Subject: Tender for disinfection robots, 200 a year

We buy for a group of public hospitals. Our cleaners now walk the wards and corridors with hand sprayers. We want a robot that drives itself round a mapped floor and sprays disinfectant as a fine mist that leaves the floor dry. We expect to order 200 a year.

It should carry up to 14 kg of liquid and give at least 1.2 litres an hour, released at least 1.2 m above the floor. A battery charge must last 3 hours, and a fill must last two charges. The liquid is watery and weakly chlorinated, and it attacks bare steel. Staff pour it in from cans, no higher than 1 m.

It parks in alcoves 450 mm wide, 700 mm deep and 1.5 m high, and must turn round in 900 mm between beds. It travels at 1 m/s, climbs 5 degree ramps and crosses 5 mm sills. Empty, it may weigh 55 kg. The emergency stop (IEC 60947-5-1) must cut drive and mist, and halt it within half a metre on the level. A 50 N knock anywhere must not break it.

It backs onto our existing charging posts. Their two contacts are 112 and 131 mm above the floor, the lower one positive, and give 29.2 V at 4 A. Ten hours must fill the battery.

The lowest price that meets these points wins, and we aim at 5,000 euros each. Our own technicians do the repairs, with ordinary hand tools. We know you as a sheet-metal shop with a small assembly crew. We can't pay for large steel moulds, so please plan without them.

**Design reasoning**

## What the wards ask in numbers

At 1.5 l/h, two runs of 3 h use 9 litres. The tank holds 11.8 and the basin below it 2.3, so the liquid weighs about 14.1 kg. The pieces of the empty robot add up to about 47.7 kg. Drive and brakes are sized for 62 kg in all, which leaves no room for growth.

- Ramp: 62 × 9.81 × sin 5° = 53 N, plus 12 N of rolling drag (2%), makes 65 N.
- Push on the head: the robot tips at about 608 N × 0.23 m = 140 N m, or 140 N at 1 m height.
- Knock on a mist arm: 50 N at its tip.

## Choices that shape the machine

| Question | Chosen | Rejected, and why |
|---|---|---|
| Making mist | ultrasonic discs, 1.7 MHz | pressure nozzles: coarser drops wet the floor |
| Feeding the discs | gravity and a float valve | pump: one more part and lead, and it can overfill |
| Drive wheels | at mid-length, four casters | at the rear, tyres just inside the skirt: the front corner swings at 500 mm, a 1,000 mm circle; here it is 690 |
| Shell | folded, welded steel | injection-moulded shell: large steel moulds for 200 a year |
| Wet vessels | rotationally moulded HDPE | welded stainless: long seams to weld and leak-test |

## A steady pool under a chimney

The discs need a constant depth. The float valve holds the liquid about 33 mm above them. A 60 mm fan blows into the basin, with its sill 44 mm above the level. Mist rises through a chimney in the tank, then a 75 mm pipe, and leaves by four open arms. These rise 15°, so condensate runs home.

A stainless cradle carries the atomizer, and its two upright walls break the slosh. Foam rings seal the chimney and filler on their diameters, because heights stray on rotational mouldings.

## Six wheels on one floor

Direct-drive hub wheels need no reducer. At 4 N m rated on an 85 mm radius, the pair pushes with 94 N against the 65 needed.

Six rigid wheels would leave the drive wheels hanging at the foot of a ramp: 410 mm between casters / 4 × tan 5° = 9 mm. So each axle block slides on two 12 mm shafts, 14 mm down and 12 up. Each spring gives 2.2 N/mm × 28 mm = 62 N. With the wheel's own weight, each tyre presses with about 150 N on the level.

The tyre stands 41 mm outboard of the shafts, and the bushes are 31 mm apart. The block would jam only at a friction of 31 / (2 × 41) = 0.38. Oiled bronze is near 0.12, which still costs a third of the spring force.

## Liquid above, electrics below

The cabinet floor is a tray. The basin's overflow and any spill leave through a pipe on the left, past the electrics to the floor. A second pipe on the right leads to a drain cock. The cabinet's one connector stands inside a collar 26 mm high.

The power board and computer lie on a tray behind the battery. Motor leads leave through the hollow axles, with slack for the springs. Screen, stop and antenna leads climb inside the middle post. The antenna sits behind the head's plastic face, since steel would shut it in.

## Power and stopping

Mist takes 166 W, electronics 28, brake coils 20 and rolling 17: about 230 W. The posts' 29.2 V suits eight lithium iron phosphate cells, 25.6 V. At 30 Ah they hold 768 Wh.

The stop button drops a relay that feeds drive and mist. Spring-applied brakes of 4 N m then close, so the robot also holds on a ramp when off: 94 N against 53.

The button stands on top of the head, 1.08 m up. On the rear panel, 192 mm above the floor, one would have to stoop for it. It has the right side, since on the left a mist arm overhead would hinder a hand striking it; the start button is there.

## Shell, frame and processes

The lidar looks out through a slot 45 mm high, open to the front and both sides. Deck and portal frame form one weldment that drops into the shell. Pushed with 140 N at the head, 0.6 m above the deck, the two corner posts see 84,000 / (2 × 3,400) = 12 MPa. Strength does not set their size.

| Pieces | Material | Process, and what it asks |
|---|---|---|
| Chassis, cradle | S235, 3 and 4.8 mm | laser, bend, powder; guide seats reamed in a jig |
| Shell, deck, head | DC01, 1.2 and 1.9 mm | laser, bend, TIG; straight folds |
| Posts, bridge | S235 tube, 1.5 mm wall | sawn, bridge drilled, welded |
| Battery plate and cover, electronics tray | aluminium 5052 | laser, tray bent |
| Axle blocks | aluminium 6061 | milled; slot and bush seats from one side |
| Cabinet, basin, tank | HDPE, 4 mm | rotational moulding; round edges, 3° on cores |
| Sheet inside the basin; its seat | stainless 316; 304 | laser, bend |
| Pipe foot, nozzle hub | PVC | turned |
| Mist pipe and arms; drain pipes | PVC | sawn; bent |
| Cabinet top | ABS, 5 mm | cut from sheet, one hot bend |
| Face of the head | ABS | injection moulded, the one such tool; 1.5° draft |
| Camera housing | PA12 | powder printed |
| Dock block, screen frame, level window | acetal, ABS, acrylic | routed |
| Gaskets | EPDM foam | die-cut |

Wheels with brakes, casters, battery, driver, computer, sensors, atomizer, fan and valves are bought complete.

## Building and repairing it

The casters, cradle, drives and drain pipes go on the chassis first, then the electronics and battery. The shell is lowered over them, and deck and frame follow. Cabinet, basin, tank and mist pipe are stacked from above, then the head goes on. The base's leads are plugged in through the open rear, the battery's last.

The two lower dock-block screws and five panel screws open the rear again. The battery comes out from below, so the robot must stand on blocks. Once the cabinet top and its mist pipe are off, the drained tank lifts straight out, about 4 mm clear of the head.

## Against the brief

- **Alcove:** met. 409 mm wide with casters swung out, 609 deep, 1,251 high.
- **Turning:** met, 690 mm.
- **Mist and filling height:** met, 1.23 m and 0.80 m.
- **Mass:** to be weighed; 47.7 kg by the volumes of the pieces and the weights of the bought units.
- **Liquid:** two runs met, with 9 of the tank's 11.8 litres. The 14 kg isn't shown: the vessels hold 14.1 kg at nominal walls, and a tank wall 0.3 mm thicker takes 0.4 m² × 0.3 mm = 0.12 litres. The tank's height must be settled on sample mouldings before release. With tank and cabinet 6 mm lower they would hold 0.4 litres less (6.7 dm² × 6 mm) and fall short; hatch and head leave the tank no room to grow outward. The output, rated 1.5 l/h, and the dry floor are to be tested.
- **Chlorine:** to be tested. The liquid touches plastic, rubber and stainless steel; the outer steel is painted, plated or blackened. Blackening hardly protects, so casters, springs, wheel axles and dock screws still need a zinc-flake coat or stainless steel.
- **Three hours:** met when new, 768 / 230 = 3.3 h. A pack aged to 90% just reaches 3, and an older one would fall short. From then on the computer rests the mist for ten minutes of each hour, on the ways between rooms. That leaves 1.25 of the rated 1.5 l/h, and the mist's 166 W fall to 138, which makes 203 W in all. At 80% the pack then lasts 0.8 × 768 / 203 = 3.0 h, and is replaced. A 34 Ah pack would need no rest, but it is 13% larger, and there is room for about 12%. Still to be checked are the 230 W and the output: the rest needs at least 1.44 l/h from the discs.
- **Charging:** contact heights and polarity met. The screen reaches 40 mm further back than the contacts, so a post taller than 0.95 m would foul it; to be checked on site. 30 Ah / 4 A = 7.5 h, plus the tail of the charge; to be tested. The electronics sleep meanwhile: awake, they would take 1.1 of the 4 A, and the charge over 10 h.
- **Driving itself:** to be tested. Lidar, camera and computer are aboard; the software isn't in the model yet.
- **Speed:** met, 112 r/min gives 1 m/s.
- **Ramp:** to be tested. At its foot the springs relax, and with bush friction the tyres need a grip of 0.38; damp vinyl may give little more. If they slip, the springs need more preload.
- **Sill:** to be tested. Two front casters need about 88 N of the 94 rated.
- **Stop:** to be tested. 94 N / 62 kg gives 0.33 m, plus 0.1 m for each tenth of a second the brakes take to close. That the button conforms to IEC 60947-5-1 must be proved by its maker's certificate, which we don't have yet.
- **Knock:** missed, since a steady 50 N sideways at an arm tips the empty robot. The arm itself is to be tested: it sees 50 × 165 / 375 = 22 MPa, but its cemented socket is only 8 mm long.
- **Ordinary tools:** met for bolted units; cemented pipework is replaced whole.
- **Moulds:** met, no large steel one. The only injection tool makes the face, 216 × 115 mm; the HDPE moulds can be aluminium.
- **Price:** not costed; parts and labour at 200 a year must be priced against the 5,000 euros before we bid. Folded steel, rotational moulding and complete bought wheels serve it.

Weak spots, of which I accept only the last:

- About 47 N sideways at the arms tips the empty robot. Upright it would bear 468 N × 0.14 m / 1.24 m = 53 N. But it leans until the far drive wheel hangs 14 mm down, which is 2.9° over the 280 mm track, and its weight, by my estimate 0.31 m up, moves 16 mm outward: 468 × 0.124 / 1.24 = 47 N. A mist pipe 0.1 m longer would leave only 43 N. It takes at least 3 kg of ballast low in the base, at 1.1 N for each. The full robot would then weigh 65 kg, and its front casters would need about 97 N at the sill, more than the 94 rated. So ballast and drive have to be worked out together.
- A full tank drains through the float valve's 4 mm seat, in about a quarter of an hour.

The model that follows has no ballast yet, and tipping holds up its release.

design.py (build123d, millimetres) builds the pieces and their assembly, and ends with product, the parts list, where each made piece names the folder of its shop programs. Its other words: bodies: what moves as one, the first standing still; joins: how the copies of a body hold; joints: a tree, each at 0 in the pose drawn; holds_by: the pair that keeps a setting, or hand, or load; stops: copies that meet at the end of a range; rolls: how it runs on the floor; springs: their two ends; cables: drawn only; order: each copy with the way it comes from, and how far; show: about six seconds of the product at work; comes_out: pulls right out; along: threaded on before the wire is fixed; carries: the load of its use; yearly: how many are made in a year; spec: the ratings, loads, sizes and flows of such a product; drives: what moves each axis; tools: tool points with their payload. Part 1 of 3:

FILE: design.py
"""Mist disinfection robot: a hub-motor base on four casters, an ultrasonic fogging cabinet, and a portal frame with a touchscreen head.

It drives toward +y. Each module has its own datum, about which its pieces are built:
the base at the middle of the skirt's lower edge, the cabinet and the head at their undersides, a wheel at its centre with z outboard.
"""
import math

from build123d import *


# ---------------------------------------------------------------- stock and standard holes
SKIN, DECK_T, PLATE, HEAVY = 1.21, 1.9, 3.04, 4.76  # sheet gauges
SKIN_R, DECK_R, PLATE_R, HEAVY_R = 1.5, 2, 3, 5  # inside bend radii
ROTO = 4  # wall of the rotational mouldings
CLEAR = {3: 3.4, 4: 4.5, 6: 6.6}  # ISO 273 medium
CLINCH = {3: 4.2, 4: 5.4, 6: 8.7}  # holes for self-clinching nuts and standoffs
TAPPING_PILOT, TAPPING_CLEAR = 2.8, 3.8  # ST3.5
WASHER_M4, WASHER_M6, BUTTON_HEAD_M4 = 0.8, 3, 2.2  # ISO 7089, DIN 7349, ISO 7380
M12_HOLE, M16_HOLE, GROMMET_HOLE = 12.2, 16.5, 22  # stems of glands, switches and elbows; top-hat grommets
FOAM_T, FOAM_GAP = 1.5, 1  # foam strip, free and fitted


def corners(x, y, at=(0, 0)):
    return [(at[0] + i * x, at[1] + j * y) for i in (1, -1) for j in (1, -1)]


def pair(x, y, at=(0, 0)):
    return [(at[0] + x, at[1] + y), (at[0] - x, at[1] + y)]


def ring(r, count, start=0):
    turns = [math.radians(start + 360 * k / count) for k in range(count)]
    return [(r * math.cos(a), r * math.sin(a)) for a in turns]


# ---------------------------------------------------------------- base shell
SKIRT = 105  # above the floor
BASE_W, BASE_L, BASE_H = 370, 550, 300
END, INNER = BASE_L / 2, BASE_W / 2 - SKIN
NOSE_H, STEP_Y = 268, 168
SLOT_Z, SLOT_H, SLOT_Y = 121, 45, 45  # the lidar looks out here
SLOT_TOP = SLOT_Z + SLOT_H
FOOT_FLANGE, NOSE_FLANGE = 26, 34
SHELL_SCREWS = [(x, END - 15) for x in (-130, 0, 130)]
REAR_H, REAR_SCREW = 272, (0, 250)  # the rear panel unscrews, for the fuses and the battery's plug
REAR_FLANGE, REAR_FLANGE_TOP, SIDE_FOOT, REAR_FOOT_W = 45, 241, (38, 24), 270
FLANGE_SCREWS, FOOT_SCREW_SPOTS = pair(167, 25) + pair(167, 225), pair(160, 10 - END)
SIDE_SCREWS, LOCK_SCREW = [(-215, 272), (-185, 272)], (-88, 272)
DECK_SCREWS = pair(120, 159)  # ahead of the cabinet, so that deck, cabinet and frame lift off as one
DECK_FLANGE, DECK_REAR_FLANGE, DECK_HALF, FRAME_PLAY = 45, 60, INNER - 0.5, 1.5  # the sides' free rear ends spring to the deck
STRIP, STRIP_HOLE_Y = (356, 28), 8  # seals the deck to the nose and to the rear panel
LEDGE_Z = BASE_H - DECK_T - FOAM_GAP
LIDAR_AT, LIDAR_D, LIDAR_BODY, LIDAR_H = (0, 205), 76, 18, 41
LIDAR_SCREWS = corners(14, 24)
SONAR_Z, SONAR, SONAR_SCREW = 36, (84, 30), 35
BEACON_Z, BEACON, BEACON_SCREW = 93, (62, 38), 25
BEZEL = 6  # of both sensors
JACK_AT, POWER_AT = (74, 85), (111, 85)
STOP_THREAD, BUTTON_THREAD, JACK_THREAD = 22, 19, 8  # IEC 60947-5-1 takes a hole of 22.3
DOCK_W, DOCK_Z0, DOCK_Z1, DOCK_T, DOCK_R = 124, -37, 57, 12, 5
DOCK_TOP_SCREW, DOCK_LOW_SCREWS, DOCK_BORE, DOCK_SINK = (0, 46), pair(19, -20), 8, 5.5
CONTACT_L, CONTACT_W, CONTACT_ZS, CONTACT_SCREW, CONTACT_SINK, CONTACT_PLAY = 72, 9, (26, 7), 22, 2, 0.3
DOCK_POCKET, DOCK_POCKET_Z, DOCK_POCKET_DEEP, DOCK_POCKET_R = (60, 34), 16.5, 5.6, 4
LUG_T, LUG_REACH = 0.5, 7
SPACER_D, SPACER_BORE, SPACER_L, SPACER_EDGE, SPACER_HOLE = 5, 3.2, 4.5, 0.2, 5.2  # brass spacers stand proud of the pocket's floor, so each terminal is clamped metal to metal
CONTACT_Y = CONTACT_SINK - DOCK_T - END
LUG_Y = CONTACT_Y + SPACER_L

# ---------------------------------------------------------------- chassis
CHASSIS_HALF, CHASSIS_END, RAIL_END, RAIL_H = 182.5, 268, 248, 27
WELL, LIP_W, LIP_H = (340, 204), 100, 33
CRADLE_W, CRADLE_Y, CRADLE_FLANGE, CRADLE_DROP = 224, 113, 30, 65
CRADLE_FLOOR = HEAVY - CRADLE_DROP
CRADLE_SCREWS, AXLE_NOTCH = corners(85, 132), (56, 58)
BATTERY, BATTERY_SCREWS, BATTERY_PLUG, PLUG_WAY = (130, 184, 150), corners(45, 70), (-6, -74), 30
BATTERY_PLATE, BATTERY_PLATE_SCREWS = (170, 200), corners(76, 75)
GUARD_W, GUARD_Y, GUARD_H, GUARD_FOOT, GUARD_SLOPE, GUARD_SCREW = 50, 104, 81, 24, 60, 118
CASTER_X, CASTER_Y, CASTER_D, CASTER_TRAIL, CASTER_PLATE, CASTER_HOLES = 142, 205, 75, 25, 2.5, 24
CASTERS = corners(CASTER_X, CASTER_Y)
CASTER_AXLE = SKIRT - PLATE - CASTER_D / 2  # below its plate
CASTER_SCREWS = [p for c in CASTERS for p in corners(CASTER_HOLES, CASTER_HOLES, c)]

# ---------------------------------------------------------------- hub servo wheel, bought complete with tyre, encoder, brake and cable
TRACK, TYRE_D, TYRE_W = 280, 170, 45
RIM_R, FLANGE_R, RIM_HALF, HUB_R, HUB_OUT, HUB_IN = 67, 71, 20, 24, 27.5, -28
ROTOR_R, MAGNET_R, ROTOR_Z, POLES = 58, 52.5, (-11, 7), 30
STATOR_R, STACK_Z, SLOTS, HALL_STEP = 52, (-10, 6), 27, 3  # a Hall sensor in every third slot: 120 electrical degrees apart
FLOOR_Z, SPIGOT_Z, COVER_Z, BOSS_R, BOSS_Z = 22, -17, -24, 21, 13
BEARING_BORE, BEARING_D, BEARING_W, SHOULDER_R, BALL_D, BALL_CIRCLE = 17, 35, 10, 14.5, 4.76, 26  # 6003-2RS
STATOR_SEAT, COLLAR_D, COLLAR_Z, SHANK_D = 20, 22, -4, 16
AXLE_IN, AXLE_OUT, AXLE_FLATS, AXLE_BORE, LEAD_Z, LEAD_SLOT, MOTOR_CABLE = -53, 23.5, 14, 9, -10.5, (7, 12), 7
SENSOR_Z, SENSOR_POSTS = (-14.8, -13.2), ring(16, 2, 90)
BRAKE_R, BRAKE_Z, BRAKE_GAP, DISC_T = 42, (9, 19), 0.2, 2.3

# ---------------------------------------------------------------- suspension
DROOP, BUMP = 14, 12  # the foot and the crest of a 5 degree ramp take 9
GUIDE_X, GUIDE_Y, GUIDE_D, GUIDE_L, GUIDE_THREAD = 99, 45, 12, 153, 25
GUIDE_SEAT, GUIDE_SPIGOT, GUIDE_PLAY = 9, 2.5, 0.02  # both ends stand in holes that are reamed in a jig
GUIDES = corners(GUIDE_X, GUIDE_Y)
BLOCK_T, BLOCK_L, BLOCK_H, BLOCK_PINCH, CAP_SCREW, CAP_THREAD, AXLE_SLOT = 22.225, 120, 50.8, 0.2, 16, 17, 16.1
BUSH_D, BUSH_L = 16, 12
AXLE_Z = TYRE_D / 2 - SKIRT
CAP_Z = AXLE_Z - AXLE_FLATS / 2
BLOCK_Z = CAP_Z + BLOCK_PINCH  # the cap pinches the axle's flats before it meets the block
FLAT_END = GUIDE_X + BLOCK_T / 2 - TRACK / 2
COVER_UNDER = CRADLE_FLOOR + GUIDE_L
SPRING_D, SPRING_WIRE, SPRING_COILS, SPRING_FREE = 22.5, 2, 8.5, 97  # 62 N each as fitted, 31 at full droop; the cover's screws draw the last 14
SPRING_L = COVER_UNDER - BLOCK_Z - BLOCK_H
SLEEVE_D, SLEEVE_BODY, SLEEVE_BORE, SLEEVE_SEAT = BUSH_D + 0.08, 17, 12.5, 8
SLEEVE_L = SLEEVE_SEAT + SPRING_L - BUMP
BUFFER_D, BUFFER_BORE, BUFFER_L = 20, GUIDE_D - 0.4, BLOCK_Z - CRADLE_FLOOR - DROOP

# ---------------------------------------------------------------- electronics
TRAY_Z = COVER_UNDER + PLATE
TRAY_TOP = TRAY_Z + DECK_T
TRAY_W, TRAY_Y, TRAY_LIP = 320, (-222, -58), 16
TRAY_SCREWS, UPRIGHTS, UPRIGHT_D, UPRIGHT_THREAD = pair(70, -80), pair(70, -213), 12.7, 8
MOTOR_LEADS, MOTOR_WAY, MOTOR_PLUG_Z, LEAD_WAY = pair(86, -10), 16, 24, 14
EAR = 3  # mounting ears of the bought units
COMPUTER_AT, COMPUTER, COMPUTER_SCREWS = (-82, -153), (130, 104, 40), corners(50, 37.5)
SMA_AT, SMA_D, SMA_L = (-20, 22), 6.35, 8  # the computer's RP-SMA socket
DRIVER_AT, DRIVER, DRIVER_SCREWS = (0, -8), (124, 90, 32), corners(68, 30)
CONVERTER_AT, CONVERTER, CONVERTER_SCREWS = (65, 177), (64, 74, 32), pair(39, 0)
CONVERTER_PORTS = pair(15, 0, CONVERTER_AT)
SPEAKER_AT, SPEAKER_SCREWS = (-60, 170), pair(34, 0)
IMU_AT, IMU_SCREWS = (-40, 72), [(0, 16), (0, -16)]
BOARD_AT, BOARD, BOARD_R, BOARD_SCREWS, STANDOFF_H = (77, -155), (150, 100, 1.6), 3, [*corners(70, 45), (-10, 43), (20, -40)], 8
BOARD_Z = TRAY_Z + STANDOFF_H
SOCKETS = {"battery": (-54, 40), "drives": (22, 40), "mist": (52, 40), "stop": (-50, -44), "dock": (-28, -44), "jack": (-3, -44),
           "power": (34, -44), "computer": (-68, -12), "control": (55, -33), "halt": (-68, 10)}

# ---------------------------------------------------------------- portal frame and head
POST, MID_POST, BRIDGE_H, TUBE_WALL, TUBE_R = 44.45, 34.925, 31.75, 1.5, 3
FRAME_H, PLUG_H = 845, 8
POST_X, POST_Y = INNER - FRAME_PLAY - POST / 2, SKIN - END + FOAM_GAP + POST / 2
POST_Z = BASE_H - DECK_FLANGE
POST_L, MID_POST_L, BRIDGE_L = FRAME_H - PLUG_H - POST_Z, FRAME_H - BRIDGE_H - BASE_H, 2 * POST_X - POST
HEAD_W, HEAD_H, HEAD_REAR, HEAD_FRONT, SCREEN_LEAN, FACE_LEAN = 216, 112, -68, 82, 30, 15
DOUBLER, HARNESS_HOLE, POST_WAY, KEY_HOLE = (20, 60), 20, 28, 13
HEAD_BOLTS = pair(HEAD_W / 2 - SKIN - DOUBLER[0] / 2, 0)  # next to the cheeks, which carry the load
HEAD_REAR_TOP = HEAD_REAR + HEAD_H * math.tan(math.radians(SCREEN_LEAN))
HEAD_FRONT_TOP = HEAD_FRONT - HEAD_H * math.tan(math.radians(FACE_LEAN))
FACE_T, FACE_R, PLASTIC_WALL, EYE_X, EYE_Z, EYE_D = 14, 8, 2.5, 52, 75, 46
FACE_DRAFT, RIB_DRAFT, TONGUE, FACE_RIBS = 1.5, 0.6, 20, (-90, -30, 30, 90)
FACE_SCREWS, FACE_SEAT = pair(70, HEAD_FRONT - TONGUE / 2), 0.15 - PLASTIC_WALL
SCREEN_FRAME, SCREEN, SCREEN_SCREWS = (216, 120, 14), (200, 106, 10), corners(80, 25)
SCREEN_FRAME_R, SCREEN_EDGE, SCREEN_R = 8, 2, 4
SCREEN_POCKET, SCREEN_WAY = (SCREEN[0] + 0.6, SCREEN[1] + 0.6), (56, 20)
SCREEN_GASKET, SCREEN_WINDOW = (78, 42), (80, 44)
CAMERA_AT, CAMERA_BOX, CAMERA_R, CAMERA_SCREWS, CAMERA_Z = (0, 24), (60, 52, 60), 5, pair(22, 0), HEAD_H + FOAM_GAP
STOP_AT, START_AT = pair(72, 25)  # no mist arm hangs over the right one
ANTENNA, ANTENNA_DROP, HEAD_LEAD, COAX = (80, 16, 4), 40, 6, 2.5  # behind the face, under the eyes; its lead climbs beside the head's
STOP_LEAD, HARNESS = 4, 14  # the stop button's lead climbs there too; the circle round all three
SCREEN_PLANE = Plane((0, (HEAD_REAR + HEAD_REAR_TOP) / 2, HEAD_H / 2), x_dir=(1, 0, 0),
                     z_dir=(0, -math.cos(math.radians(SCREEN_LEAN)), math.sin(math.radians(SCREEN_LEAN))))
MOUTH_PLANE = Plane((0, HEAD_FRONT, 0), x_dir=(-1, 0, 0), z_dir=(0, math.cos(math.radians(FACE_LEAN)), math.sin(math.radians(FACE_LEAN))))
EYE_PLANE = Plane((0, HEAD_FRONT + FACE_T - EYE_Z * math.tan(math.radians(FACE_LEAN)), EYE_Z), x_dir=(1, 0, 0), z_dir=MOUTH_PLANE.z_dir)

# ---------------------------------------------------------------- cabinet
CAB_Y, CAB_W, CAB_L, CAB_H, CAB_R = -32, 360, 374, 384, 22
TOP_W, TOP_FRONT, TOP_DROP, TOP_T = 314, 155, 32, 5
HATCH, HATCH_Y, HATCH_R = (302, 292), -5, 14
TOP_SCREWS = corners(120, HATCH[1] / 2 + 7, (0, HATCH_Y))
INSERT_HOLE, INSERT_Z = 5.6, CAB_H - ROTO
PANEL_Z, PANEL, PANEL_CUT, PANEL_STUDS, KNOB_D, CUT_R = 100, (142, 95), (112, 66), corners(63, 40), 38, 4
WINDOW_Z, WINDOW, WINDOW_T = 256, (16, 134), 2
WINDOW_RIM, WINDOW_PLAY, WINDOW_EDGE, LEVEL_BAR = 1.5, 0.2, 0.5, (20, 130, 8)
WINDOW_SLOT = [s - 2 * WINDOW_RIM for s in WINDOW]
WINDOW_NECK = [s - 2 * WINDOW_PLAY for s in WINDOW_SLOT]
LEVEL_PLUG_Y = CAB_L / 2 - ROTO - LEVEL_BAR[2] / 2
GRILLE_Z, GRILLE_SLOT, GRILLE_PITCH, GRILLE_COUNT = 72, (6.35, 88), 12, 13
CAB_SCREWS, GLAND_AT, GLAND_WAY, GLAND_STEM, COUPLER_H = corners(133, 72), (120, 130), 25, 15, 40
COLLAR, CORE_DRAFT, FLOOR_SEAL, FLOOR_DRAINS = (40, 26), 3, (12, 6, 5), pair(141, 0)  # the floor is a tight tray: the basin's drain passes it on the right, spills leave on the left
BASIN, BASIN_R, MOUTH, MOUTH_R = (240, 190, 182), 12, (192, 142), 14
BASIN_Z = ROTO + SKIN
GASKET_W, GASKET_T, GASKET_GAP, BAFFLE_DEEP = 6, 6, 4.5, 20  # the tank's weight squeezes the gasket
TANK, TANK_Y, TANK_R, SUMP, CHIMNEY_D = (296, 258, 184), 9, 14, (186, 136, 18), 66  # 11.8 litres, and 2.3 more in the basin; it lifts straight past the head
TANK_Z = BASIN_Z + BASIN[2] + GASKET_GAP
GRIPS, GRIP, PROBE_AT, PROBE_L = pair(82, -10), (40, 90, 28), (82, 10), 158
SEAL_D, SEAL_T, SEAL_Z = 77.5, 10, -40  # the chimney and the filler are sealed on their diameters, so the mouldings' heights may stray
FILLER_AT, FILLER_D, FILLER_THREAD, FILLER_PITCH, NECK_D, NECK_H, PLUG_DEEP, NECK_WAY = (-95, 85), 54, 50, 3, 56, 18, 15, 62
FILLER_SEAL = (80, 52, 4)
VALVE_AT, VALVE_SEAT, VALVE_LIFT, FLOAT_H = (64, -9), -81, 4, 36  # it shuts with the level at 65, 33 over the discs
FAN_Z, FAN, FAN_T, FAN_BORE, FAN_SCREWS = 138, 60, 25, 57, corners(25, 25)  # 60 mm fan, holes 50; its sill is 44 over the level
ATOMIZER_AT, ATOMIZER_D, ATOMIZER_H, ATOMIZER_SCREWS = (-42, -9), 99, 27, [(0, 35), (0, -35)]
SLOSH_HALF, SLOSH_Y, SLOSH_TOP, SPLASH_Z, SWITCH_WAY = 90, (-63, 45), 85, 100, (24, 56)  # the level switch's float swings in that slot
ATOMIZER_Z = ROTO + BUTTON_HEAD_M4 + SKIN  # its cradle stands on the heads of its screws
WET_GLAND_AT, LEVEL_AT = (-80, 120), (20, 50)  # in the basin's front wall
OVERFLOW_AT, DRAIN_AT = (0, 86), (0, 38)  # in its left and its right wall
ELBOW_LEG, ELBOW_IN, ELBOW_STEM, STEM_D, STEM_SOCKET, PIPE_SOCKET, PIPE_STOP = 32, -12, 16, 12, 12, 14, 10
WASHER_T, WASHER_GAP = 3, 2.5  # rubber washers take up the uneven inside of those walls
WET_SIDE, WET_SEAT = (s / 2 - ROTO - WASHER_GAP for s in BASIN[:2])
GROMMET_L, COCK_KEY, COCK_L = ROTO + 2.5, 11, 30
DOWN_D, DOWN_WALL, DOWN_R, DOWN_Y, DOWN_END, STRAP_Y, STRAP_SCREW, STRAP_T = 15.875, 1.24, 32, 137, -19, 40, 16, 1  # both pipes run over the wheel guards
DOWN_X, DOWN_START, DOWN_RUN = FLOOR_DRAINS[0][0], CAB_Y + FLOOR_DRAINS[0][1], GUARD_H + SKIN + DOWN_D / 2
DRAIN_WAY, DOWN_WAY = ([(DOWN_START, BASE_H + top), (DOWN_START, DOWN_RUN), (DOWN_Y, DOWN_RUN), (DOWN_Y, DOWN_END)] for top in (BASIN_Z + DRAIN_AT[1] - PIPE_STOP, ROTO))
PIPE_D, PIPE_WALL, PIPE_L, CEMENT = 75, 2.3, 375, 0.2
FOOT_R, FOOT_TOP_R, FOOT_H, FOOT_RIM, FOOT_FLOOR = 63, 48, 32, 6, 5
SPIGOT_D, SPIGOT_L, SPIGOT_BORE, FOOT_SCREWS, FOOT_PILOT = 63, 42, 55, ring(53, 4, 45), 11
SEAL_BORE = SPIGOT_D + 0.1
NOZZLE_D, NOZZLE_H, NOZZLE_SOCKET, NOZZLE_BORE, NOZZLE_ROOF, NOZZLE_EDGE = 82, 65, 18, 66, 7, 4
ARM_D, ARM_WALL, ARM_L, ARM_START, ARM_Z, ARM_RISE, ARM_COUNT, NOZZLE_TURN = 20, 1.5, 174, 33, 32, 15, 4, -25

# ---------------------------------------------------------------- datums
BASE = Pos(0, 0, SKIRT)
CABINET = BASE * Pos(0, CAB_Y, BASE_H)
HEAD = BASE * Pos(0, POST_Y, FRAME_H)
ANTENNA_AT = HEAD * Location(EYE_PLANE) * Pos(0, ANTENNA_DROP, -PLASTIC_WALL * math.cos(math.radians(FACE_LEAN)))
BASIN_AT = CABINET * Pos(0, 0, BASIN_Z)
TANK_AT = CABINET * Pos(0, 0, TANK_Z)
FOOT_AT = CABINET * Pos(0, 0, CAB_H + TOP_T)
NOZZLE_AT = FOOT_AT * Pos(0, 0, FOOT_FLOOR + PIPE_L - NOZZLE_SOCKET) * Rot(0, 0, NOZZLE_TURN)
VALVE = TANK_AT * Pos(*VALVE_AT, -SUMP[2])
PROBE = TANK_AT * Pos(*PROBE_AT, TANK[2] - GRIP[2]) * Rot(180, 0, 0)
FILLER = TANK_AT * Pos(*FILLER_AT, TANK[2])
SIDES = [BASE * Rot(0, 0, turn) for turn in (0, 180)]  # right, left
WHEELS = [side * Pos(TRACK / 2, 0, AXLE_Z) * Rot(0, 90, 0) for side in SIDES]
ARM_PLACES = [Pos(0, 0, ARM_Z) * Rot(0, 0, 360 * k / ARM_COUNT) * Rot(0, 90 - ARM_RISE, 0) for k in range(ARM_COUNT)]
UP, DOWN, FORE, AFT, RIGHT, LEFT = (0, 0, 1), (0, 0, -1), (0, 1, 0), (0, -1, 0), (1, 0, 0), (-1, 0, 0)
TO_FRONT, TO_REAR = Rot(-90, 0, 0), Rot(90, 0, 0)  # turn a unit's z toward that end
DRAIN = BASIN_AT * Pos(WET_SIDE, *DRAIN_AT) * Rot(0, 0, 90) * TO_REAR
OVERFLOW = BASIN_AT * Pos(-WET_SIDE, *OVERFLOW_AT) * Rot(0, 0, -90) * TO_REAR
COCK = BASE * Pos(DOWN_X, DOWN_Y, DOWN_END) * Rot(180, 0, 0)
FLOORED = (Align.CENTER, Align.CENTER, Align.MIN)
HUNG = (Align.CENTER, Align.CENTER, Align.MAX)


# ================================================================ features
def at_z(z):
    return Plane.XY.offset(z)


def at_y(y):
    return Plane.XZ.offset(-y)


def at_x(x):
    return Plane.YZ.offset(x)


def moved(spots, at):
    return [(at[0] + u, at[1] + v) for u, v in spots]


def holes(plane, spots, d, reach=5):
    """Round holes that reach so far to each side of the plane."""
    with BuildSketch(plane) as sketch:
        with Locations(*spots):
            Circle(d / 2)
    extrude(sketch.sketch, reach, both=True, mode=Mode.SUBTRACT)


def openings(plane, spots, size, r=None, reach=5):
    """Rounded windows; slots with round ends if r is left out."""
    with BuildSketch(plane) as sketch:
        with Locations(*spots):
            if r:
                RectangleRounded(*size, r)
            else:
                SlotOverall(max(size), min(size), rotation=90 * (size[1] > size[0]))
    extrude(sketch.sketch, reach, both=True, mode=Mode.SUBTRACT)


def pad(plane, size, r, height, spots=((0, 0),), mode=Mode.ADD):
    """Rounded blocks that stand on the plane."""
    with BuildSketch(plane) as sketch:
        with Locations(*spots):
            RectangleRounded(*size[:2], r) if r else Rectangle(*size[:2])
    extrude(sketch.sketch, height, mode=mode)


def boss(plane, d, height, spots=((0, 0),), mode=Mode.ADD):
    with BuildSketch(plane) as sketch:
        with Locations(*spots):
            Circle(d / 2)
    extrude(sketch.sketch, height, mode=mode)


def outline(plane, points):
    """A polygon; a third number rounds that corner."""
    with BuildSketch(plane) as sketch:
        with BuildLine():
            Polyline(*[p[:2] for p in points], close=True)
        make_face()
        for u, v, r in [p for p in points if len(p) > 2]:
            fillet(sketch.vertices().sort_by_distance((u, v, 0))[0], r)
    return sketch.sketch


def turned(points):
    """Revolves a half section (r, z) about z."""
    revolve(outline(Plane.XZ, points), Axis.Z)


def folded(plane, points, t, r):
    """The section of a bent sheet: the points run along one face, and the metal lies to their left."""
    ways = [(Vector(b) - Vector(a)).normalized() for a, b in zip(points, points[1:])]
    near, far = [], []
    for p, a, b in zip(points, [ways[0], *ways], [*ways, ways[-1]]):
        q = Vector(p) + Vector(-a.Y - b.Y, a.X + b.X) * (t / (1 + a.dot(b)))
        turn = a.cross(b).Z
        near.append((*p, r + t * (turn > 0)) if abs(turn) > 1e-6 else p)
        far.append((q.X, q.Y, r + t * (turn < 0)) if abs(turn) > 1e-6 else (q.X, q.Y))
    return outline(plane, near + far[::-1])


def rounded_box(size, r, inset=0):
    """A box on z = 0 with all edges round; inset gives the room inside a wall."""
    with BuildPart() as box:
        with Locations((0, 0, inset)):
            Box(*[s - 2 * inset for s in size], align=FLOORED)
        fillet(box.edges(), r - inset)
    return box.part


def tube(d, bore, length):
    with BuildPart() as part:
        boss(Plane.XY, d, length)
        boss(Plane.XY, bore, length, mode=Mode.SUBTRACT)
    return part.part


def box_tube(w, h, length, plane=Plane.XY):
    with BuildSketch(plane) as section:
        RectangleRounded(w, h, TUBE_R)
        RectangleRounded(w - 2 * TUBE_WALL, h - 2 * TUBE_WALL, TUBE_R - TUBE_WALL, mode=Mode.SUBTRACT)
    extrude(section.sketch, length)


def hexagon(plane, across, height, mode=Mode.ADD):
    with BuildSketch(plane) as sketch:
        RegularPolygon(across / 2, 6, major_radius=False)
    extrude(sketch.sketch, height, mode=mode)


# ================================================================ base shell: folded cross panels, TIG welded between two sides; a screwed rear panel
def side_panel(screws, left=False):
    """Its rear flange takes the rear panel, and has a foot on the chassis."""
    r, outer, rear = SKIN_R + SKIN, BASE_W / 2, SKIN - END
    with BuildPart() as part:
        extrude(outline(at_x(INNER), [(rear + r, 0), (END, 0, r), (END, SLOT_Z, r), (SLOT_Y, SLOT_Z, SKIN_R), (SLOT_Y, SLOT_TOP, SKIN_R), (END, SLOT_TOP),
                                      (END, NOSE_H, r), (STEP_Y, NOSE_H, SKIN_R), (STEP_Y, BASE_H, r), (rear + r, BASE_H)]), SKIN, dir=RIGHT)
        extrude(folded(at_z(r), [(outer - REAR_FLANGE, rear), (outer, rear), (outer, rear + REAR_FLANGE)], SKIN, SKIN_R), REAR_FLANGE_TOP - r, dir=UP)
        extrude(folded(at_x(outer - REAR_FLANGE), [(rear, SIDE_FOOT[1]), (rear, 0), (rear + SIDE_FOOT[1], 0)], SKIN, SKIN_R), SIDE_FOOT[0], dir=RIGHT)
        holes(at_x(outer), screws, CLEAR[6])
        holes(at_y(rear), FLANGE_SCREWS[::2], CLINCH[4])
        holes(Plane.XY, FOOT_SCREW_SPOTS[:1], CLINCH[4])
        if left:
            mirror(about=Plane.YZ, mode=Mode.REPLACE)
    return part.part


def make_left_side():
    return side_panel(SIDE_SCREWS, left=True)


def make_right_side():
    return side_panel([*SIDE_SCREWS, LOCK_SCREW])


def make_rear_panel():
    wall, r = at_y(-END), SKIN_R + SKIN
    with BuildPart() as part:
        pad(wall, (BASE_W, REAR_H - r), 2, -SKIN, [(0, (REAR_H + r) / 2)])
        extrude(folded(Plane.YZ, [(-END, FOOT_FLANGE), (-END, 0), (FOOT_FLANGE - END, 0)], SKIN, SKIN_R), REAR_FOOT_W / 2, both=True)
        holes(wall, [REAR_SCREW, *FLANGE_SCREWS], CLEAR[4] + 0.5)
        holes(wall, [POWER_AT], BUTTON_THREAD + 0.2)
        holes(wall, [JACK_AT], JACK_THREAD + 0.2)
        holes(wall, [DOCK_TOP_SCREW], CLINCH[4])
        holes(wall, pair(BEACON_SCREW, BEACON_Z), CLEAR[3])
        openings(wall, [(0, BEACON_Z)], (36, 22), 2)
        openings(wall, [(0, 20)], (56, 24), 4)  # way for the charging leads
    return part.part


STRIP_HOLES = [(x, STRIP_HOLE_Y) for x, _ in (*DECK_SCREWS, REAR_SCREW)]


def make_shell_seal():
    with BuildPart() as part:
        pad(Plane.XY, STRIP, 2, FOAM_T)
        holes(Plane.XY, STRIP_HOLES, CLEAR[4])
    return part.part


def make_lower_front():
    with BuildPart() as part:
        extrude(folded(Plane.YZ, [(END - FOOT_FLANGE, 0), (END, 0), (END, SLOT_Z), (SLOT_Y - SKIN, SLOT_Z)], SKIN, SKIN_R), INNER, both=True)
        holes(Plane.XY, SHELL_SCREWS, CLINCH[4])
        holes(at_y(END), pair(SONAR_SCREW, SONAR_Z), CLEAR[3])
        openings(at_y(END), [(0, SONAR_Z)], (56, 20), 2)
        holes(at_z(SLOT_Z), moved(LIDAR_SCREWS, LIDAR_AT), CLEAR[3])
        holes(at_z(SLOT_Z), [LIDAR_AT], LEAD_WAY)
    return part.part


def make_slot_roof():
    with BuildPart() as part:
        extrude(folded(Plane.YZ, [(SLOT_Y, SLOT_Z), (SLOT_Y, SLOT_TOP), (END - SKIN, SLOT_TOP)], SKIN, SKIN_R), INNER, both=True)
    return part.part


def make_nose():
    with BuildPart() as part:
        extrude(folded(Plane.YZ, [(END, SLOT_TOP), (END, NOSE_H), (STEP_Y, NOSE_H), (STEP_Y, LEDGE_Z), (STEP_Y - NOSE_FLANGE, LEDGE_Z)], SKIN, SKIN_R), INNER, both=True)
        holes(at_z(LEDGE_Z), DECK_SCREWS, CLINCH[4])
    return part.part


def make_dock_block():
    """Insulates the two charging contacts; its back lies on y = 0."""
    face, middle = at_y(-DOCK_T), (DOCK_Z0 + DOCK_Z1) / 2
    with BuildPart() as part:
        pad(Plane.XZ, (DOCK_W, DOCK_Z1 - DOCK_Z0), DOCK_R, DOCK_T, [(0, middle)])
        openings(face, [(0, z) for z in CONTACT_ZS], (CONTACT_L + CONTACT_PLAY, CONTACT_W + CONTACT_PLAY), reach=CONTACT_SINK)
        openings(Plane.XZ, [(0, DOCK_POCKET_Z)], DOCK_POCKET, DOCK_POCKET_R, DOCK_POCKET_DEEP)
        holes(face, [p for z in CONTACT_ZS for p in pair(CONTACT_SCREW, z)], SPACER_HOLE, DOCK_T)
        holes(face, [DOCK_TOP_SCREW, *DOCK_LOW_SCREWS], CLEAR[4], DOCK_T)
        holes(face, [DOCK_TOP_SCREW, *DOCK_LOW_SCREWS], DOCK_BORE, DOCK_SINK)
    return part.part


def make_contact():
    with BuildPart() as part:
        with BuildSketch():
            SlotOverall(CONTACT_L, CONTACT_W)
        extrude(amount=PLATE)
        holes(Plane.XY, pair(CONTACT_SCREW, 0), 3)
    return part.part


# ================================================================ chassis
GUARD_SCREWS, DRIVER_SPOTS, IMU_SPOTS = corners(TRACK / 2, GUARD_SCREW), moved(DRIVER_SCREWS, DRIVER_AT), moved(IMU_SCREWS, IMU_AT)
UNIT_SCREWS, STRAP_SPOTS = moved(CONVERTER_SCREWS, CONVERTER_AT) + moved(SPEAKER_SCREWS, SPEAKER_AT), pair(DOWN_X - STRAP_SCREW, STRAP_Y)


def make_chassis():
    under = -PLATE
    with BuildPart() as part:
        extrude(folded(Plane.XZ, [(-CHASSIS_HALF, RAIL_H), (-CHASSIS_HALF, under), (CHASSIS_HALF, under), (CHASSIS_HALF, RAIL_H)], PLATE, PLATE_R), RAIL_END, both=True)
        pad(Plane.XY, (WELL[0], 2 * CHASSIS_END), 8, under)
        pad(Plane.XY, (SIDE_FOOT[0] + 2, 20), 3, under, moved(FOOT_SCREW_SPOTS, (0, 3)))  # under the sides' feet
        extrude(folded(Plane.YZ, [(-RAIL_END, 0), (-END, 0), (-END, -LIP_H)], PLATE, PLATE_R), LIP_W / 2, both=True)
        openings(Plane.XY, [(0, 0)], WELL, 8)
        holes(Plane.XY, CASTER_SCREWS + CRADLE_SCREWS, CLINCH[6])
        holes(Plane.XY, SHELL_SCREWS + FOOT_SCREW_SPOTS + UPRIGHTS, CLEAR[4])
        holes(Plane.XY, pair(DOWN_X, DOWN_Y), DOWN_D + 2)
        holes(Plane.XY, GUARD_SCREWS + UNIT_SCREWS, CLINCH[4])
        holes(Plane.XY, moved(LIDAR_SCREWS, LIDAR_AT), 8)  # for the key
        holes(Plane.XY, [SPEAKER_AT, *moved(ring(14, 6), SPEAKER_AT)], 8)
        holes(at_y(-END), DOCK_LOW_SCREWS, CLINCH[4])
    return part.part


def make_cradle():
    """Hangs under the chassis and carries the guide shafts; the battery and each wheel come out through its floor."""
    top, wing, floor = -PLATE - HEAVY, CRADLE_Y + CRADLE_FLANGE, at_z(-CRADLE_DROP)
    with BuildPart() as part:
        extrude(folded(Plane.YZ, [(-wing, top), (-CRADLE_Y, top), (-CRADLE_Y, -CRADLE_DROP), (CRADLE_Y, -CRADLE_DROP), (CRADLE_Y, top), (wing, top)], HEAVY, HEAVY_R),
                CRADLE_W / 2, both=True)
        openings(floor, [(0, 0)], (BATTERY[0] + 4, BATTERY[1] + 4), 6)
        openings(floor, pair(CRADLE_W / 2, 0), AXLE_NOTCH, 6)
        holes(at_z(top), CRADLE_SCREWS, CLEAR[6])
        holes(floor, GUIDES, GUIDE_SEAT)
        holes(floor, BATTERY_PLATE_SCREWS, CLINCH[6])
    return part.part


def make_battery_plate():
    with BuildPart() as part:
        pad(Plane.XY, BATTERY_PLATE, 8, -PLATE)
        holes(Plane.XY, BATTERY_SCREWS + BATTERY_PLATE_SCREWS, CLEAR[6])
    return part.part


def make_battery_cover():
    """Ties the guide shafts together, seats the springs and cools the motor driver."""
    with BuildPart() as part:
        pad(Plane.XY, (CRADLE_W, 200), 8, PLATE)
        holes(Plane.XY, GUIDES, GUIDE_SEAT)
        holes(Plane.XY, MOTOR_LEADS, MOTOR_WAY)
        holes(Plane.XY, [BATTERY_PLUG], PLUG_WAY)
        holes(Plane.XY, TRAY_SCREWS + DRIVER_SPOTS, CLINCH[4])
        holes(Plane.XY, IMU_SPOTS, CLINCH[3])
    return part.part


def make_wheel_guard():
    foot, top = GUARD_Y + GUARD_FOOT, GUARD_Y - GUARD_H / math.tan(math.radians(GUARD_SLOPE))
    with BuildPart() as part:
        extrude(folded(Plane.YZ, [(-foot, 0), (-GUARD_Y, 0), (-top, GUARD_H), (top, GUARD_H), (GUARD_Y, 0), (foot, 0)], SKIN, SKIN_R), GUARD_W / 2, both=True)
        holes(Plane.XY, [(0, GUARD_SCREW), (0, -GUARD_SCREW)], CLEAR[4])
        holes(at_z(GUARD_H), [(STRAP_SPOTS[0][0] - TRACK / 2, y) for y in (STRAP_Y, -STRAP_Y)], CLINCH[4])  # one for each side
    return part.part


def make_tray():
    half = TRAY_W / 2
    with BuildPart() as part:
        extrude(folded(at_y(sum(TRAY_Y) / 2), [(-half, TRAY_LIP), (-half, 0), (half, 0), (half, TRAY_LIP)], DECK_T, DECK_R), (TRAY_Y[1] - TRAY_Y[0]) / 2, both=True)
        holes(Plane.XY, TRAY_SCREWS + UPRIGHTS + moved(COMPUTER_SCREWS, COMPUTER_AT), CLEAR[4])
        holes(Plane.XY, moved(BOARD_SCREWS, BOARD_AT), CLINCH[3])
        openings(Plane.XY, [(BATTERY_PLUG[0], TRAY_Y[1])], (PLUG_WAY + 4, 2 * (TRAY_Y[1] - BATTERY_PLUG[1]) + PLUG_WAY + 4), 8)
    return part.part


def make_upright():
    r = UPRIGHT_D / 2
    with BuildPart() as part:
        turned([(0, 0), (r - 0.5, 0), (r, 0.5), (r, TRAY_Z - 0.5), (r - 0.5, TRAY_Z), (0, TRAY_Z)])
        for z in (0, TRAY_Z):
            holes(at_z(z), [(0, 0)], 4, UPRIGHT_THREAD)
            holes(at_z(z), [(0, 0)], 3.3, UPRIGHT_THREAD + 3)
    return part.part


def make_power_board():
    with BuildPart() as part:
        pad(Plane.XY, BOARD, BOARD_R, BOARD[2])
        holes(Plane.XY, BOARD_SCREWS, 3.2)
    return part.part


# ================================================================ hub servo wheel; its inside is drawn without screws and wires
def make_wheel_shell():
    seat, side, top = BEARING_D / 2, TYRE_W / 2, BOSS_Z + BEARING_W
    with BuildPart() as part:
        turned([(0, HUB_OUT), (HUB_R - 2, HUB_OUT), (HUB_R, HUB_OUT - 2), (ROTOR_R, HUB_OUT - 2), (RIM_R, side), (FLANGE_R, side), (FLANGE_R, RIM_HALF), (RIM_R, RIM_HALF),
                (RIM_R, -RIM_HALF), (ROTOR_R, -RIM_HALF), (ROTOR_R, ROTOR_Z[1]), (ROTOR_R + 4, ROTOR_Z[1] + 2), (ROTOR_R + 4, RIM_HALF - 2), (ROTOR_R, FLOOR_Z), (BOSS_R, FLOOR_Z),
                (BOSS_R, BOSS_Z), (seat, BOSS_Z), (seat, top), (SHOULDER_R, top), (SHOULDER_R, AXLE_OUT + 1), (0, AXLE_OUT + 1)])
    return part.part


def make_wheel_cover():
    seat, side, low = BEARING_D / 2, -TYRE_W / 2, SPIGOT_Z - BEARING_W
    with BuildPart() as part:
        turned([(SHOULDER_R, HUB_IN), (HUB_R - 1, HUB_IN), (HUB_R, HUB_IN + 1), (HUB_R, COVER_Z), (RIM_R - 1, COVER_Z), (RIM_R, side), (FLANGE_R, side), (FLANGE_R, -RIM_HALF),
                (ROTOR_R, -RIM_HALF), (ROTOR_R, SPIGOT_Z), (ROTOR_R - 3, SPIGOT_Z), (ROTOR_R - 3, COVER_Z + 3), (HUB_R + 4, COVER_Z + 3), (HUB_R + 4, SPIGOT_Z), (seat, SPIGOT_Z),
                (seat, low), (SHOULDER_R, low)])
        boss(at_z(COVER_Z), 7, -2, ring((ROTOR_R + RIM_R) / 2 - 0.5, 6))
    return part.part


def make_axle():
    """Stands still; the motor's cable leaves through its bore."""
    shank, seat, low = SHANK_D / 2, BEARING_BORE / 2, SPIGOT_Z - BEARING_W
    with BuildPart() as part:
        turned([(0, AXLE_IN), (shank - 0.5, AXLE_IN), (shank, AXLE_IN + 0.5), (shank, low - 2), (seat, low - 1), (seat, SPIGOT_Z), (COLLAR_D / 2, SPIGOT_Z), (COLLAR_D / 2, COLLAR_Z),
                (STATOR_SEAT / 2, COLLAR_Z), (STATOR_SEAT / 2, BOSS_Z), (seat, BOSS_Z), (seat, AXLE_OUT - 0.5), (seat - 0.5, AXLE_OUT), (0, AXLE_OUT)])
        pad(at_z(FLAT_END), (4, 2 * SHANK_D), 0, AXLE_IN - FLAT_END, pair(AXLE_FLATS / 2 + 2, 0), Mode.SUBTRACT)
        boss(at_z(AXLE_IN), AXLE_BORE, COLLAR_Z - AXLE_IN, mode=Mode.SUBTRACT)
        openings(at_x(-COLLAR_D / 2), [(0, LEAD_Z)], LEAD_SLOT, reach=COLLAR_D / 2)
    return part.part


def make_brake():
    """Springs shut it; the driver's brake output holds it open."""
    low, high = BRAKE_Z
    with BuildPart() as part:
        turned([(STATOR_SEAT / 2, low), (BRAKE_R, low), (BRAKE_R, high), (BOSS_R + 2, high), (BOSS_R + 2, BOSS_Z - 1), (STATOR_SEAT / 2, BOSS_Z - 1)])
    return part.part


def make_brake_disc():
    return tube(2 * BRAKE_R, 2 * BOSS_R, DISC_T)


def make_stator():
    with BuildPart() as part:
        with BuildSketch(at_z(STACK_Z[0])):
            Circle(STATOR_R)
            Circle(STATOR_R - 2, mode=Mode.SUBTRACT)
            with PolarLocations(STATOR_R - 1, SLOTS, 180 / SLOTS):
                Rectangle(4, 2.4, mode=Mode.SUBTRACT)
            with PolarLocations(41.5, SLOTS):
                Rectangle(19, 4)
            Circle(33)
            Circle(28, mode=Mode.SUBTRACT)
        extrude(amount=STACK_Z[1] - STACK_Z[0])
        boss(at_z(COLLAR_Z), 58, 4)
        boss(at_z(COLLAR_Z), 30, BRAKE_Z[0] - COLLAR_Z)
        boss(at_z(SENSOR_Z[1]), 7, COLLAR_Z - SENSOR_Z[1], SENSOR_POSTS)
        holes(Plane.XY, [(0, 0)], STATOR_SEAT, 20)
    return part.part


def make_winding():
    stack = STACK_Z[1] - STACK_Z[0]
    with BuildPart() as coil:
        pad(at_x(36), (8, stack + 5), 2.4, 13, [(0, sum(STACK_Z) / 2)])
        pad(at_x(36), (4, stack), 0, 13, [(0, sum(STACK_Z) / 2)], Mode.SUBTRACT)
    with BuildPart() as part:
        with PolarLocations(0, SLOTS):
            add(coil.part)
        turned([(34.5, STACK_Z[1] + 0.5), (37, STACK_Z[1] + 0.5), (37, STACK_Z[1] + 2), (34.5, STACK_Z[1] + 2)])
    return part.part


def make_rotor():
    with BuildPart() as part:
        with BuildSketch(at_z(ROTOR_Z[0])):
            Circle(ROTOR_R)
            Circle(MAGNET_R, mode=Mode.SUBTRACT)
            with PolarLocations(MAGNET_R, POLES):
                Rectangle(6, 1.2, mode=Mode.SUBTRACT)
        extrude(amount=ROTOR_Z[1] - ROTOR_Z[0])
    return part.part


def make_sensor_board():
    """Reads the encoder ring; three Hall sensors reach into the stator's slots."""
    middle, thick = SLOTS // 2, SENSOR_Z[1] - SENSOR_Z[0]
    with BuildPart() as part:
        boss(at_z(SENSOR_Z[0]), 2 * STATOR_R, thick)
        boss(at_z(SENSOR_Z[1]), 1.6, 7, ring(STATOR_R - 1.6, SLOTS, 180 / SLOTS)[middle - HALL_STEP:middle + HALL_STEP + 1:HALL_STEP])
        pad(at_z(SENSOR_Z[0]), (5, 5), 0, -0.8, [(24.5, 0)])
        holes(at_z(SENSOR_Z[0]), [(0, 0)], COLLAR_D + 1)
    return part.part


def make_encoder_ring():
    return tube(56, 42, 1)


def make_tyre():
    """Vulcanised on between the rim's flanges."""
    r, half = TYRE_D / 2, TYRE_W / 2
    grooves = [p for z in (-7, 7) for p in ((r, z - 1.5), (r - 2, z - 1), (r - 2, z + 1), (r, z + 1.5))]
    with BuildPart() as part:
        turned([(RIM_R, -RIM_HALF), (FLANGE_R, -RIM_HALF), (FLANGE_R, -half), (r, -half, 7), *grooves, (r, half, 7), (FLANGE_R, half), (FLANGE_R, RIM_HALF), (RIM_R, RIM_HALF)])
    return part.part


def make_inner_ring():
    with BuildPart() as part:
        add(tube(22.8, BEARING_BORE, BEARING_W))
        with Locations((0, 0, BEARING_W / 2)):
            Torus(BALL_CIRCLE / 2, BALL_D / 2 + 0.05, mode=Mode.SUBTRACT)
    return part.part


def make_outer_ring():
    """With its seals, and the row of balls that runs in the inner ring's groove, drawn as one ring"""
    r = BEARING_D / 2
    with BuildPart() as part:
        turned([(11.6, 0), (r - 0.3, 0), (r, 0.3), (r, BEARING_W - 0.3), (r - 0.3, BEARING_W), (11.6, BEARING_W)])
        with Locations((0, 0, BEARING_W / 2)):
            Torus(BALL_CIRCLE / 2, BALL_D / 2)
    return part.part


# ================================================================ suspension
def make_axle_block():
    with BuildPart() as part:
        Box(BLOCK_T, BLOCK_L, BLOCK_H, align=FLOORED)
        Box(BLOCK_T, AXLE_SLOT, AXLE_FLATS - BLOCK_PINCH, align=FLOORED, mode=Mode.SUBTRACT)
        holes(Plane.XY, [(0, GUIDE_Y), (0, -GUIDE_Y)], BUSH_D, BLOCK_H)
        with Locations((0, GUIDE_Y, 0), (0, -GUIDE_Y, 0)):
            Cone(BUSH_D / 2 + 0.5, BUSH_D / 2, 0.5, align=FLOORED, mode=Mode.SUBTRACT)
        with Locations((0, GUIDE_Y, BLOCK_H), (0, -GUIDE_Y, BLOCK_H)):
            Cone(BUSH_D / 2, BUSH_D / 2 + 0.5, 0.5, align=HUNG, mode=Mode.SUBTRACT)
        holes(Plane.XY, [(0, CAP_SCREW), (0, -CAP_SCREW)], 6, CAP_THREAD)
        holes(Plane.XY, [(0, CAP_SCREW), (0, -CAP_SCREW)], 5, CAP_THREAD + 4)
    return part.part


def make_axle_cap():
    with BuildPart() as part:
        pad(Plane.XY, (22, 52), 3, -HEAVY)
        holes(Plane.XY, [(0, CAP_SCREW), (0, -CAP_SCREW)], CLEAR[6])
    return part.part


def make_guide_shaft():
    r, spigot = GUIDE_D / 2, (GUIDE_SEAT - GUIDE_PLAY) / 2
    end = [(0, -GUIDE_SPIGOT), (spigot - 0.5, -GUIDE_SPIGOT), (spigot, 0.5 - GUIDE_SPIGOT), (spigot, 0), (r - 0.3, 0), (r, 0.3)]
    with BuildPart() as part:
        turned([*end, *[(x, GUIDE_L - z) for x, z in end[::-1]]])
        for z in (-GUIDE_SPIGOT, GUIDE_L + GUIDE_SPIGOT):
            holes(at_z(z), [(0, 0)], 6, GUIDE_THREAD)
    return part.part


def make_bush():
    return tube(BUSH_D + 0.04, GUIDE_D + 0.06, BUSH_L)


def make_spring():
    return tube(SPRING_D, SPRING_D - 2 * SPRING_WIRE, SPRING_L)


SLEEVE_OUTSIDE = [(SLEEVE_D / 2 - 0.5, 0), (SLEEVE_D / 2, 1), (SLEEVE_D / 2, SLEEVE_SEAT), (SLEEVE_BODY / 2, SLEEVE_SEAT), (SLEEVE_BODY / 2, SLEEVE_L)]


def make_stop_sleeve():
    """Guides the spring, and ends the upward travel against the battery cover."""
    with BuildPart() as part:
        turned([(SLEEVE_BORE / 2, 0), *SLEEVE_OUTSIDE, (SLEEVE_BORE / 2, SLEEVE_L)])
    return part.part


def make_buffer():
    return tube(BUFFER_D, BUFFER_BORE, BUFFER_L)


def make_caster_plate():
    with BuildPart() as part:
        pad(Plane.XY, (64, 64), 7, -CASTER_PLATE)
        turned([(0, -1), (23, -1), (23, -9, 2), (5, -9), (5, -15.1), (9, -15.1), (9, -18), (0, -18)])
        holes(Plane.XY, corners(CASTER_HOLES, CASTER_HOLES), CLEAR[6])
    return part.part


def make_caster_fork():
    leg = [(-15, -12), (15, -12), (CASTER_TRAIL + 13, -CASTER_AXLE - 10, 8), (CASTER_TRAIL - 8, -CASTER_AXLE - 10, 8)]
    with BuildPart() as part:
        turned([(5.05, -9.05), (22, -9.05), (22, -15, 2), (5.05, -15)])
        for x in (-15.5, 15.5):
            extrude(outline(at_x(x), leg), 1.25, both=True)
        boss(at_x(-17), 8, 34, [(CASTER_TRAIL, -CASTER_AXLE)])
        for x in (-18.7, 16.7):
            boss(at_x(x), 12, 2, [(CASTER_TRAIL, -CASTER_AXLE)])
    return part.part


def make_caster_wheel():
    r = CASTER_D / 2
    with BuildPart() as part:
        turned([(4.05, -14), (9, -14), (11, -7), (24, -7), (26, -12.5), (r, -12.5, 6), (r, 12.5, 6), (26, 12.5), (24, 7), (11, 7), (9, 14), (4.05, 14)])
    return part.part


# ================================================================ deck and portal frame: one weldment, which drops into the shell
def make_deck():
    low, rear, front, gap, relief = POST_Z, POST_Y + POST / 2, STEP_Y - NOSE_FLANGE - 4, 2, 14
    with BuildPart() as part:
        extrude(folded(at_y((rear + front) / 2), [(DECK_HALF, low), (DECK_HALF, BASE_H), (-DECK_HALF, BASE_H), (-DECK_HALF, low)], DECK_T, DECK_R), (front - rear) / 2, both=True)
        extrude(folded(Plane.YZ, [(STEP_Y - gap, BASE_H), (rear - POST, BASE_H), (rear - POST, BASE_H - DECK_REAR_FLANGE)], DECK_T, DECK_R), BRIDGE_L / 2, both=True)
        pad(at_z(BASE_H), (2 * DECK_HALF, STEP_Y - front - 2 * gap), 0, -DECK_T, [(0, (STEP_Y + front) / 2)])
        pad(at_z(BASE_H), (2 * (DECK_HALF - relief), 4 * gap), 0, -DECK_T, [(0, front)])
        holes(at_z(BASE_H), DECK_SCREWS, CLEAR[4])
        holes(at_z(BASE_H), moved(CAB_SCREWS, (0, CAB_Y)), CLINCH[6])
        holes(at_z(BASE_H), moved([GLAND_AT], (0, CAB_Y)), M16_HOLE)
        holes(at_z(BASE_H), moved(FLOOR_DRAINS, (0, CAB_Y)), GROMMET_HOLE + 1)
        holes(at_y(rear - POST), [REAR_SCREW], CLINCH[4])
        holes(at_z(BASE_H), [(0, POST_Y)], HARNESS_HOLE)
        holes(at_x(DECK_HALF), [*SIDE_SCREWS, LOCK_SCREW], CLINCH[6])
        holes(at_x(-DECK_HALF), SIDE_SCREWS, CLINCH[6])
    return part.part


def make_corner_post():
    with BuildPart() as part:
        box_tube(POST, POST, POST_L)
    return part.part

def make_middle_post():
    with BuildPart() as part:
        box_tube(MID_POST, MID_POST, MID_POST_L)
    return part.part


def make_bridge():
    with BuildPart() as part:
        box_tube(POST, BRIDGE_H, BRIDGE_L, at_x(-BRIDGE_L / 2))
        holes(at_z(BRIDGE_H / 2), [(0, 0)], HARNESS_HOLE)
        holes(at_z(-BRIDGE_H / 2), [(0, 0)], POST_WAY)
        holes(at_z(BRIDGE_H / 2), HEAD_BOLTS, CLEAR[6])
        holes(at_z(-BRIDGE_H / 2), HEAD_BOLTS, KEY_HOLE)
    return part.part


def make_post_plug():
    bore = POST - 2 * TUBE_WALL
    with BuildPart() as part:
        pad(Plane.XY, (POST, POST), TUBE_R, PLUG_H)
        fillet(part.edges().group_by(Axis.Z)[-1], TUBE_R - 0.2)
        pad(Plane.XY, (bore + 0.06, bore + 0.06), TUBE_R - TUBE_WALL, -16)  # its gripping ribs are drawn as a tight shank
        pad(at_z(PLUG_H - 3), (bore - 5, bore - 5), 2, -30, mode=Mode.SUBTRACT)
    return part.part


# ================================================================ head
def make_head_wrap():
    floor_end = HEAD_FRONT - SKIN * math.tan(math.radians(FACE_LEAN))
    with BuildPart() as part:
        extrude(folded(Plane.YZ, [(HEAD_FRONT_TOP, HEAD_H), (HEAD_REAR_TOP, HEAD_H), (HEAD_REAR, 0), (floor_end, 0)], SKIN, SKIN_R), HEAD_W / 2 - SKIN, both=True)
        holes(Plane.XY, [(0, 0)], HARNESS_HOLE + 5)
        holes(Plane.XY, HEAD_BOLTS, CLEAR[6])
        holes(Plane.XY, FACE_SCREWS, CLINCH[4])
        holes(Plane.XY, moved(CAMERA_SCREWS, CAMERA_AT), 9)  # for the driver
        openings(Plane.XY, pair(SCREEN_SCREWS[0][0], 10), (9, 28))  # for the driver, and to drain the head
        holes(SCREEN_PLANE, SCREEN_SCREWS, CLEAR[3])
        openings(SCREEN_PLANE, [(0, 0)], SCREEN_WAY, SCREEN_R)
        holes(at_z(HEAD_H), moved(CAMERA_SCREWS, CAMERA_AT), TAPPING_CLEAR)
        holes(at_z(HEAD_H), [CAMERA_AT], LEAD_WAY)
        holes(at_z(HEAD_H), [START_AT], BUTTON_THREAD + 0.2)
        holes(at_z(HEAD_H), [STOP_AT], STOP_THREAD + 0.3)
    return part.part


def make_head_cheek():
    r = SKIN_R + SKIN
    with BuildPart() as part:
        extrude(outline(Plane.YZ, [(HEAD_REAR, 0, r), (HEAD_FRONT, 0), (HEAD_FRONT_TOP, HEAD_H), (HEAD_REAR_TOP, HEAD_H, r)]), SKIN / 2, both=True)
    return part.part


def make_head_doubler():
    """Welded to floor and cheek; it takes the head's screw."""
    with BuildPart() as part:
        pad(Plane.XY, DOUBLER, 2, PLATE)
        holes(Plane.XY, [(0, 0)], CLINCH[6])
    return part.part


def face_body(inset=0, back=0):
    """The cover's outside, or the room in it; it leaves the mould toward +y, and its lower wall lies under the head's floor."""
    lean, draft = math.tan(math.radians(FACE_LEAN)), math.tan(math.radians(FACE_DRAFT))
    low, high, front = inset - PLASTIC_WALL, HEAD_H - inset, FACE_T - inset
    section = [(-back, low - back * draft), (front, low + front * draft), (front, high - front * draft), (-back, high + back * draft)]
    with BuildPart() as body:
        extrude(outline(Plane.YZ, [(HEAD_FRONT + y - z * lean, z) for y, z in section]), HEAD_W, both=True)
        for side in (1, -1):
            split(bisect_by=Plane((side * (HEAD_W / 2 - inset), HEAD_FRONT, 0), z_dir=(side, draft, draft * lean)), keep=Keep.BOTTOM)
        fillet(body.faces().filter_by(EYE_PLANE).sort_by(Axis.Y)[-1].edges(), FACE_R - inset)
    return body.part


def face_moulding():
    with BuildPart() as ribs:  # reach under the head's top
        with BuildSketch(at_y(HEAD_FRONT_TOP + FACE_T + 2)):
            with Locations(*[(x, HEAD_H - SKIN - 3.9) for x in FACE_RIBS]):
                Rectangle(1.8, 7)
        extrude(amount=FACE_T + 8, taper=RIB_DRAFT)
        add(face_body(SKIN, 10), mode=Mode.INTERSECT)
    with BuildPart() as part:
        add(face_body())
        add(face_body(PLASTIC_WALL), mode=Mode.SUBTRACT)
        add(ribs.part)
        with BuildSketch(at_y(HEAD_FRONT + 1)):  # tongues, screwed to the head's floor
            with Locations(*pair(FACE_SCREWS[0][0], -PLASTIC_WALL / 2)):
                Rectangle(TONGUE, PLASTIC_WALL - 0.1)
        extrude(amount=TONGUE, taper=RIB_DRAFT)
        holes(at_y(EYE_PLANE.origin.Y), pair(EYE_X, EYE_Z - 0.3), EYE_D - 5.6, 12)
    return part.part


def make_face_cover():
    with BuildPart() as part:
        add(face_moulding())
        holes(Plane.XY, FACE_SCREWS, CLEAR[4])
    return part.part


def make_eye():
    with BuildPart() as part:
        turned([(0, -12), (EYE_D / 2 - 3, -12), (EYE_D / 2 - 3, 0), (EYE_D / 2, 0), (EYE_D / 2, 2.5, 1.5), (13, 2.5), (12, 1.5), (9, 3.5, 4), (0, 3.5)])
    return part.part


def make_antenna():
    """Sticks to the inside of the plastic face, since the steel shell shuts the computer in."""
    with BuildPart() as part:
        pad(Plane.XY, ANTENNA, 3, -ANTENNA[2])
    return part.part


def make_screen_frame():
    with BuildPart() as part:
        pad(Plane.XY, SCREEN_FRAME, SCREEN_FRAME_R, SCREEN_FRAME[2])
        fillet(part.edges().group_by(Axis.Z)[-1], SCREEN_EDGE)
        openings(at_z(SCREEN_FRAME[2]), [(0, 0)], SCREEN_POCKET, SCREEN_R, SCREEN[2])
        openings(Plane.XY, [(0, 0)], SCREEN_WINDOW, SCREEN_R)
        holes(Plane.XY, SCREEN_SCREWS, CLEAR[3])
    return part.part


def make_screen_gasket():
    """Keeps what runs behind the screen from its plugs and out of the head."""
    with BuildPart() as part:
        pad(Plane.XY, SCREEN_GASKET, SCREEN_R, GASKET_T)
        openings(Plane.XY, [(0, 0)], SCREEN_WAY, SCREEN_R, GASKET_T)
    return part.part


def make_touchscreen():
    with BuildPart() as part:
        pad(Plane.XY, SCREEN, SCREEN_R, SCREEN[2])
        pad(Plane.XY, (SCREEN_WAY[0] - 4, SCREEN_WAY[1] - 8), 1, -4)
        holes(Plane.XY, SCREEN_SCREWS, 3, 6)
    return part.part
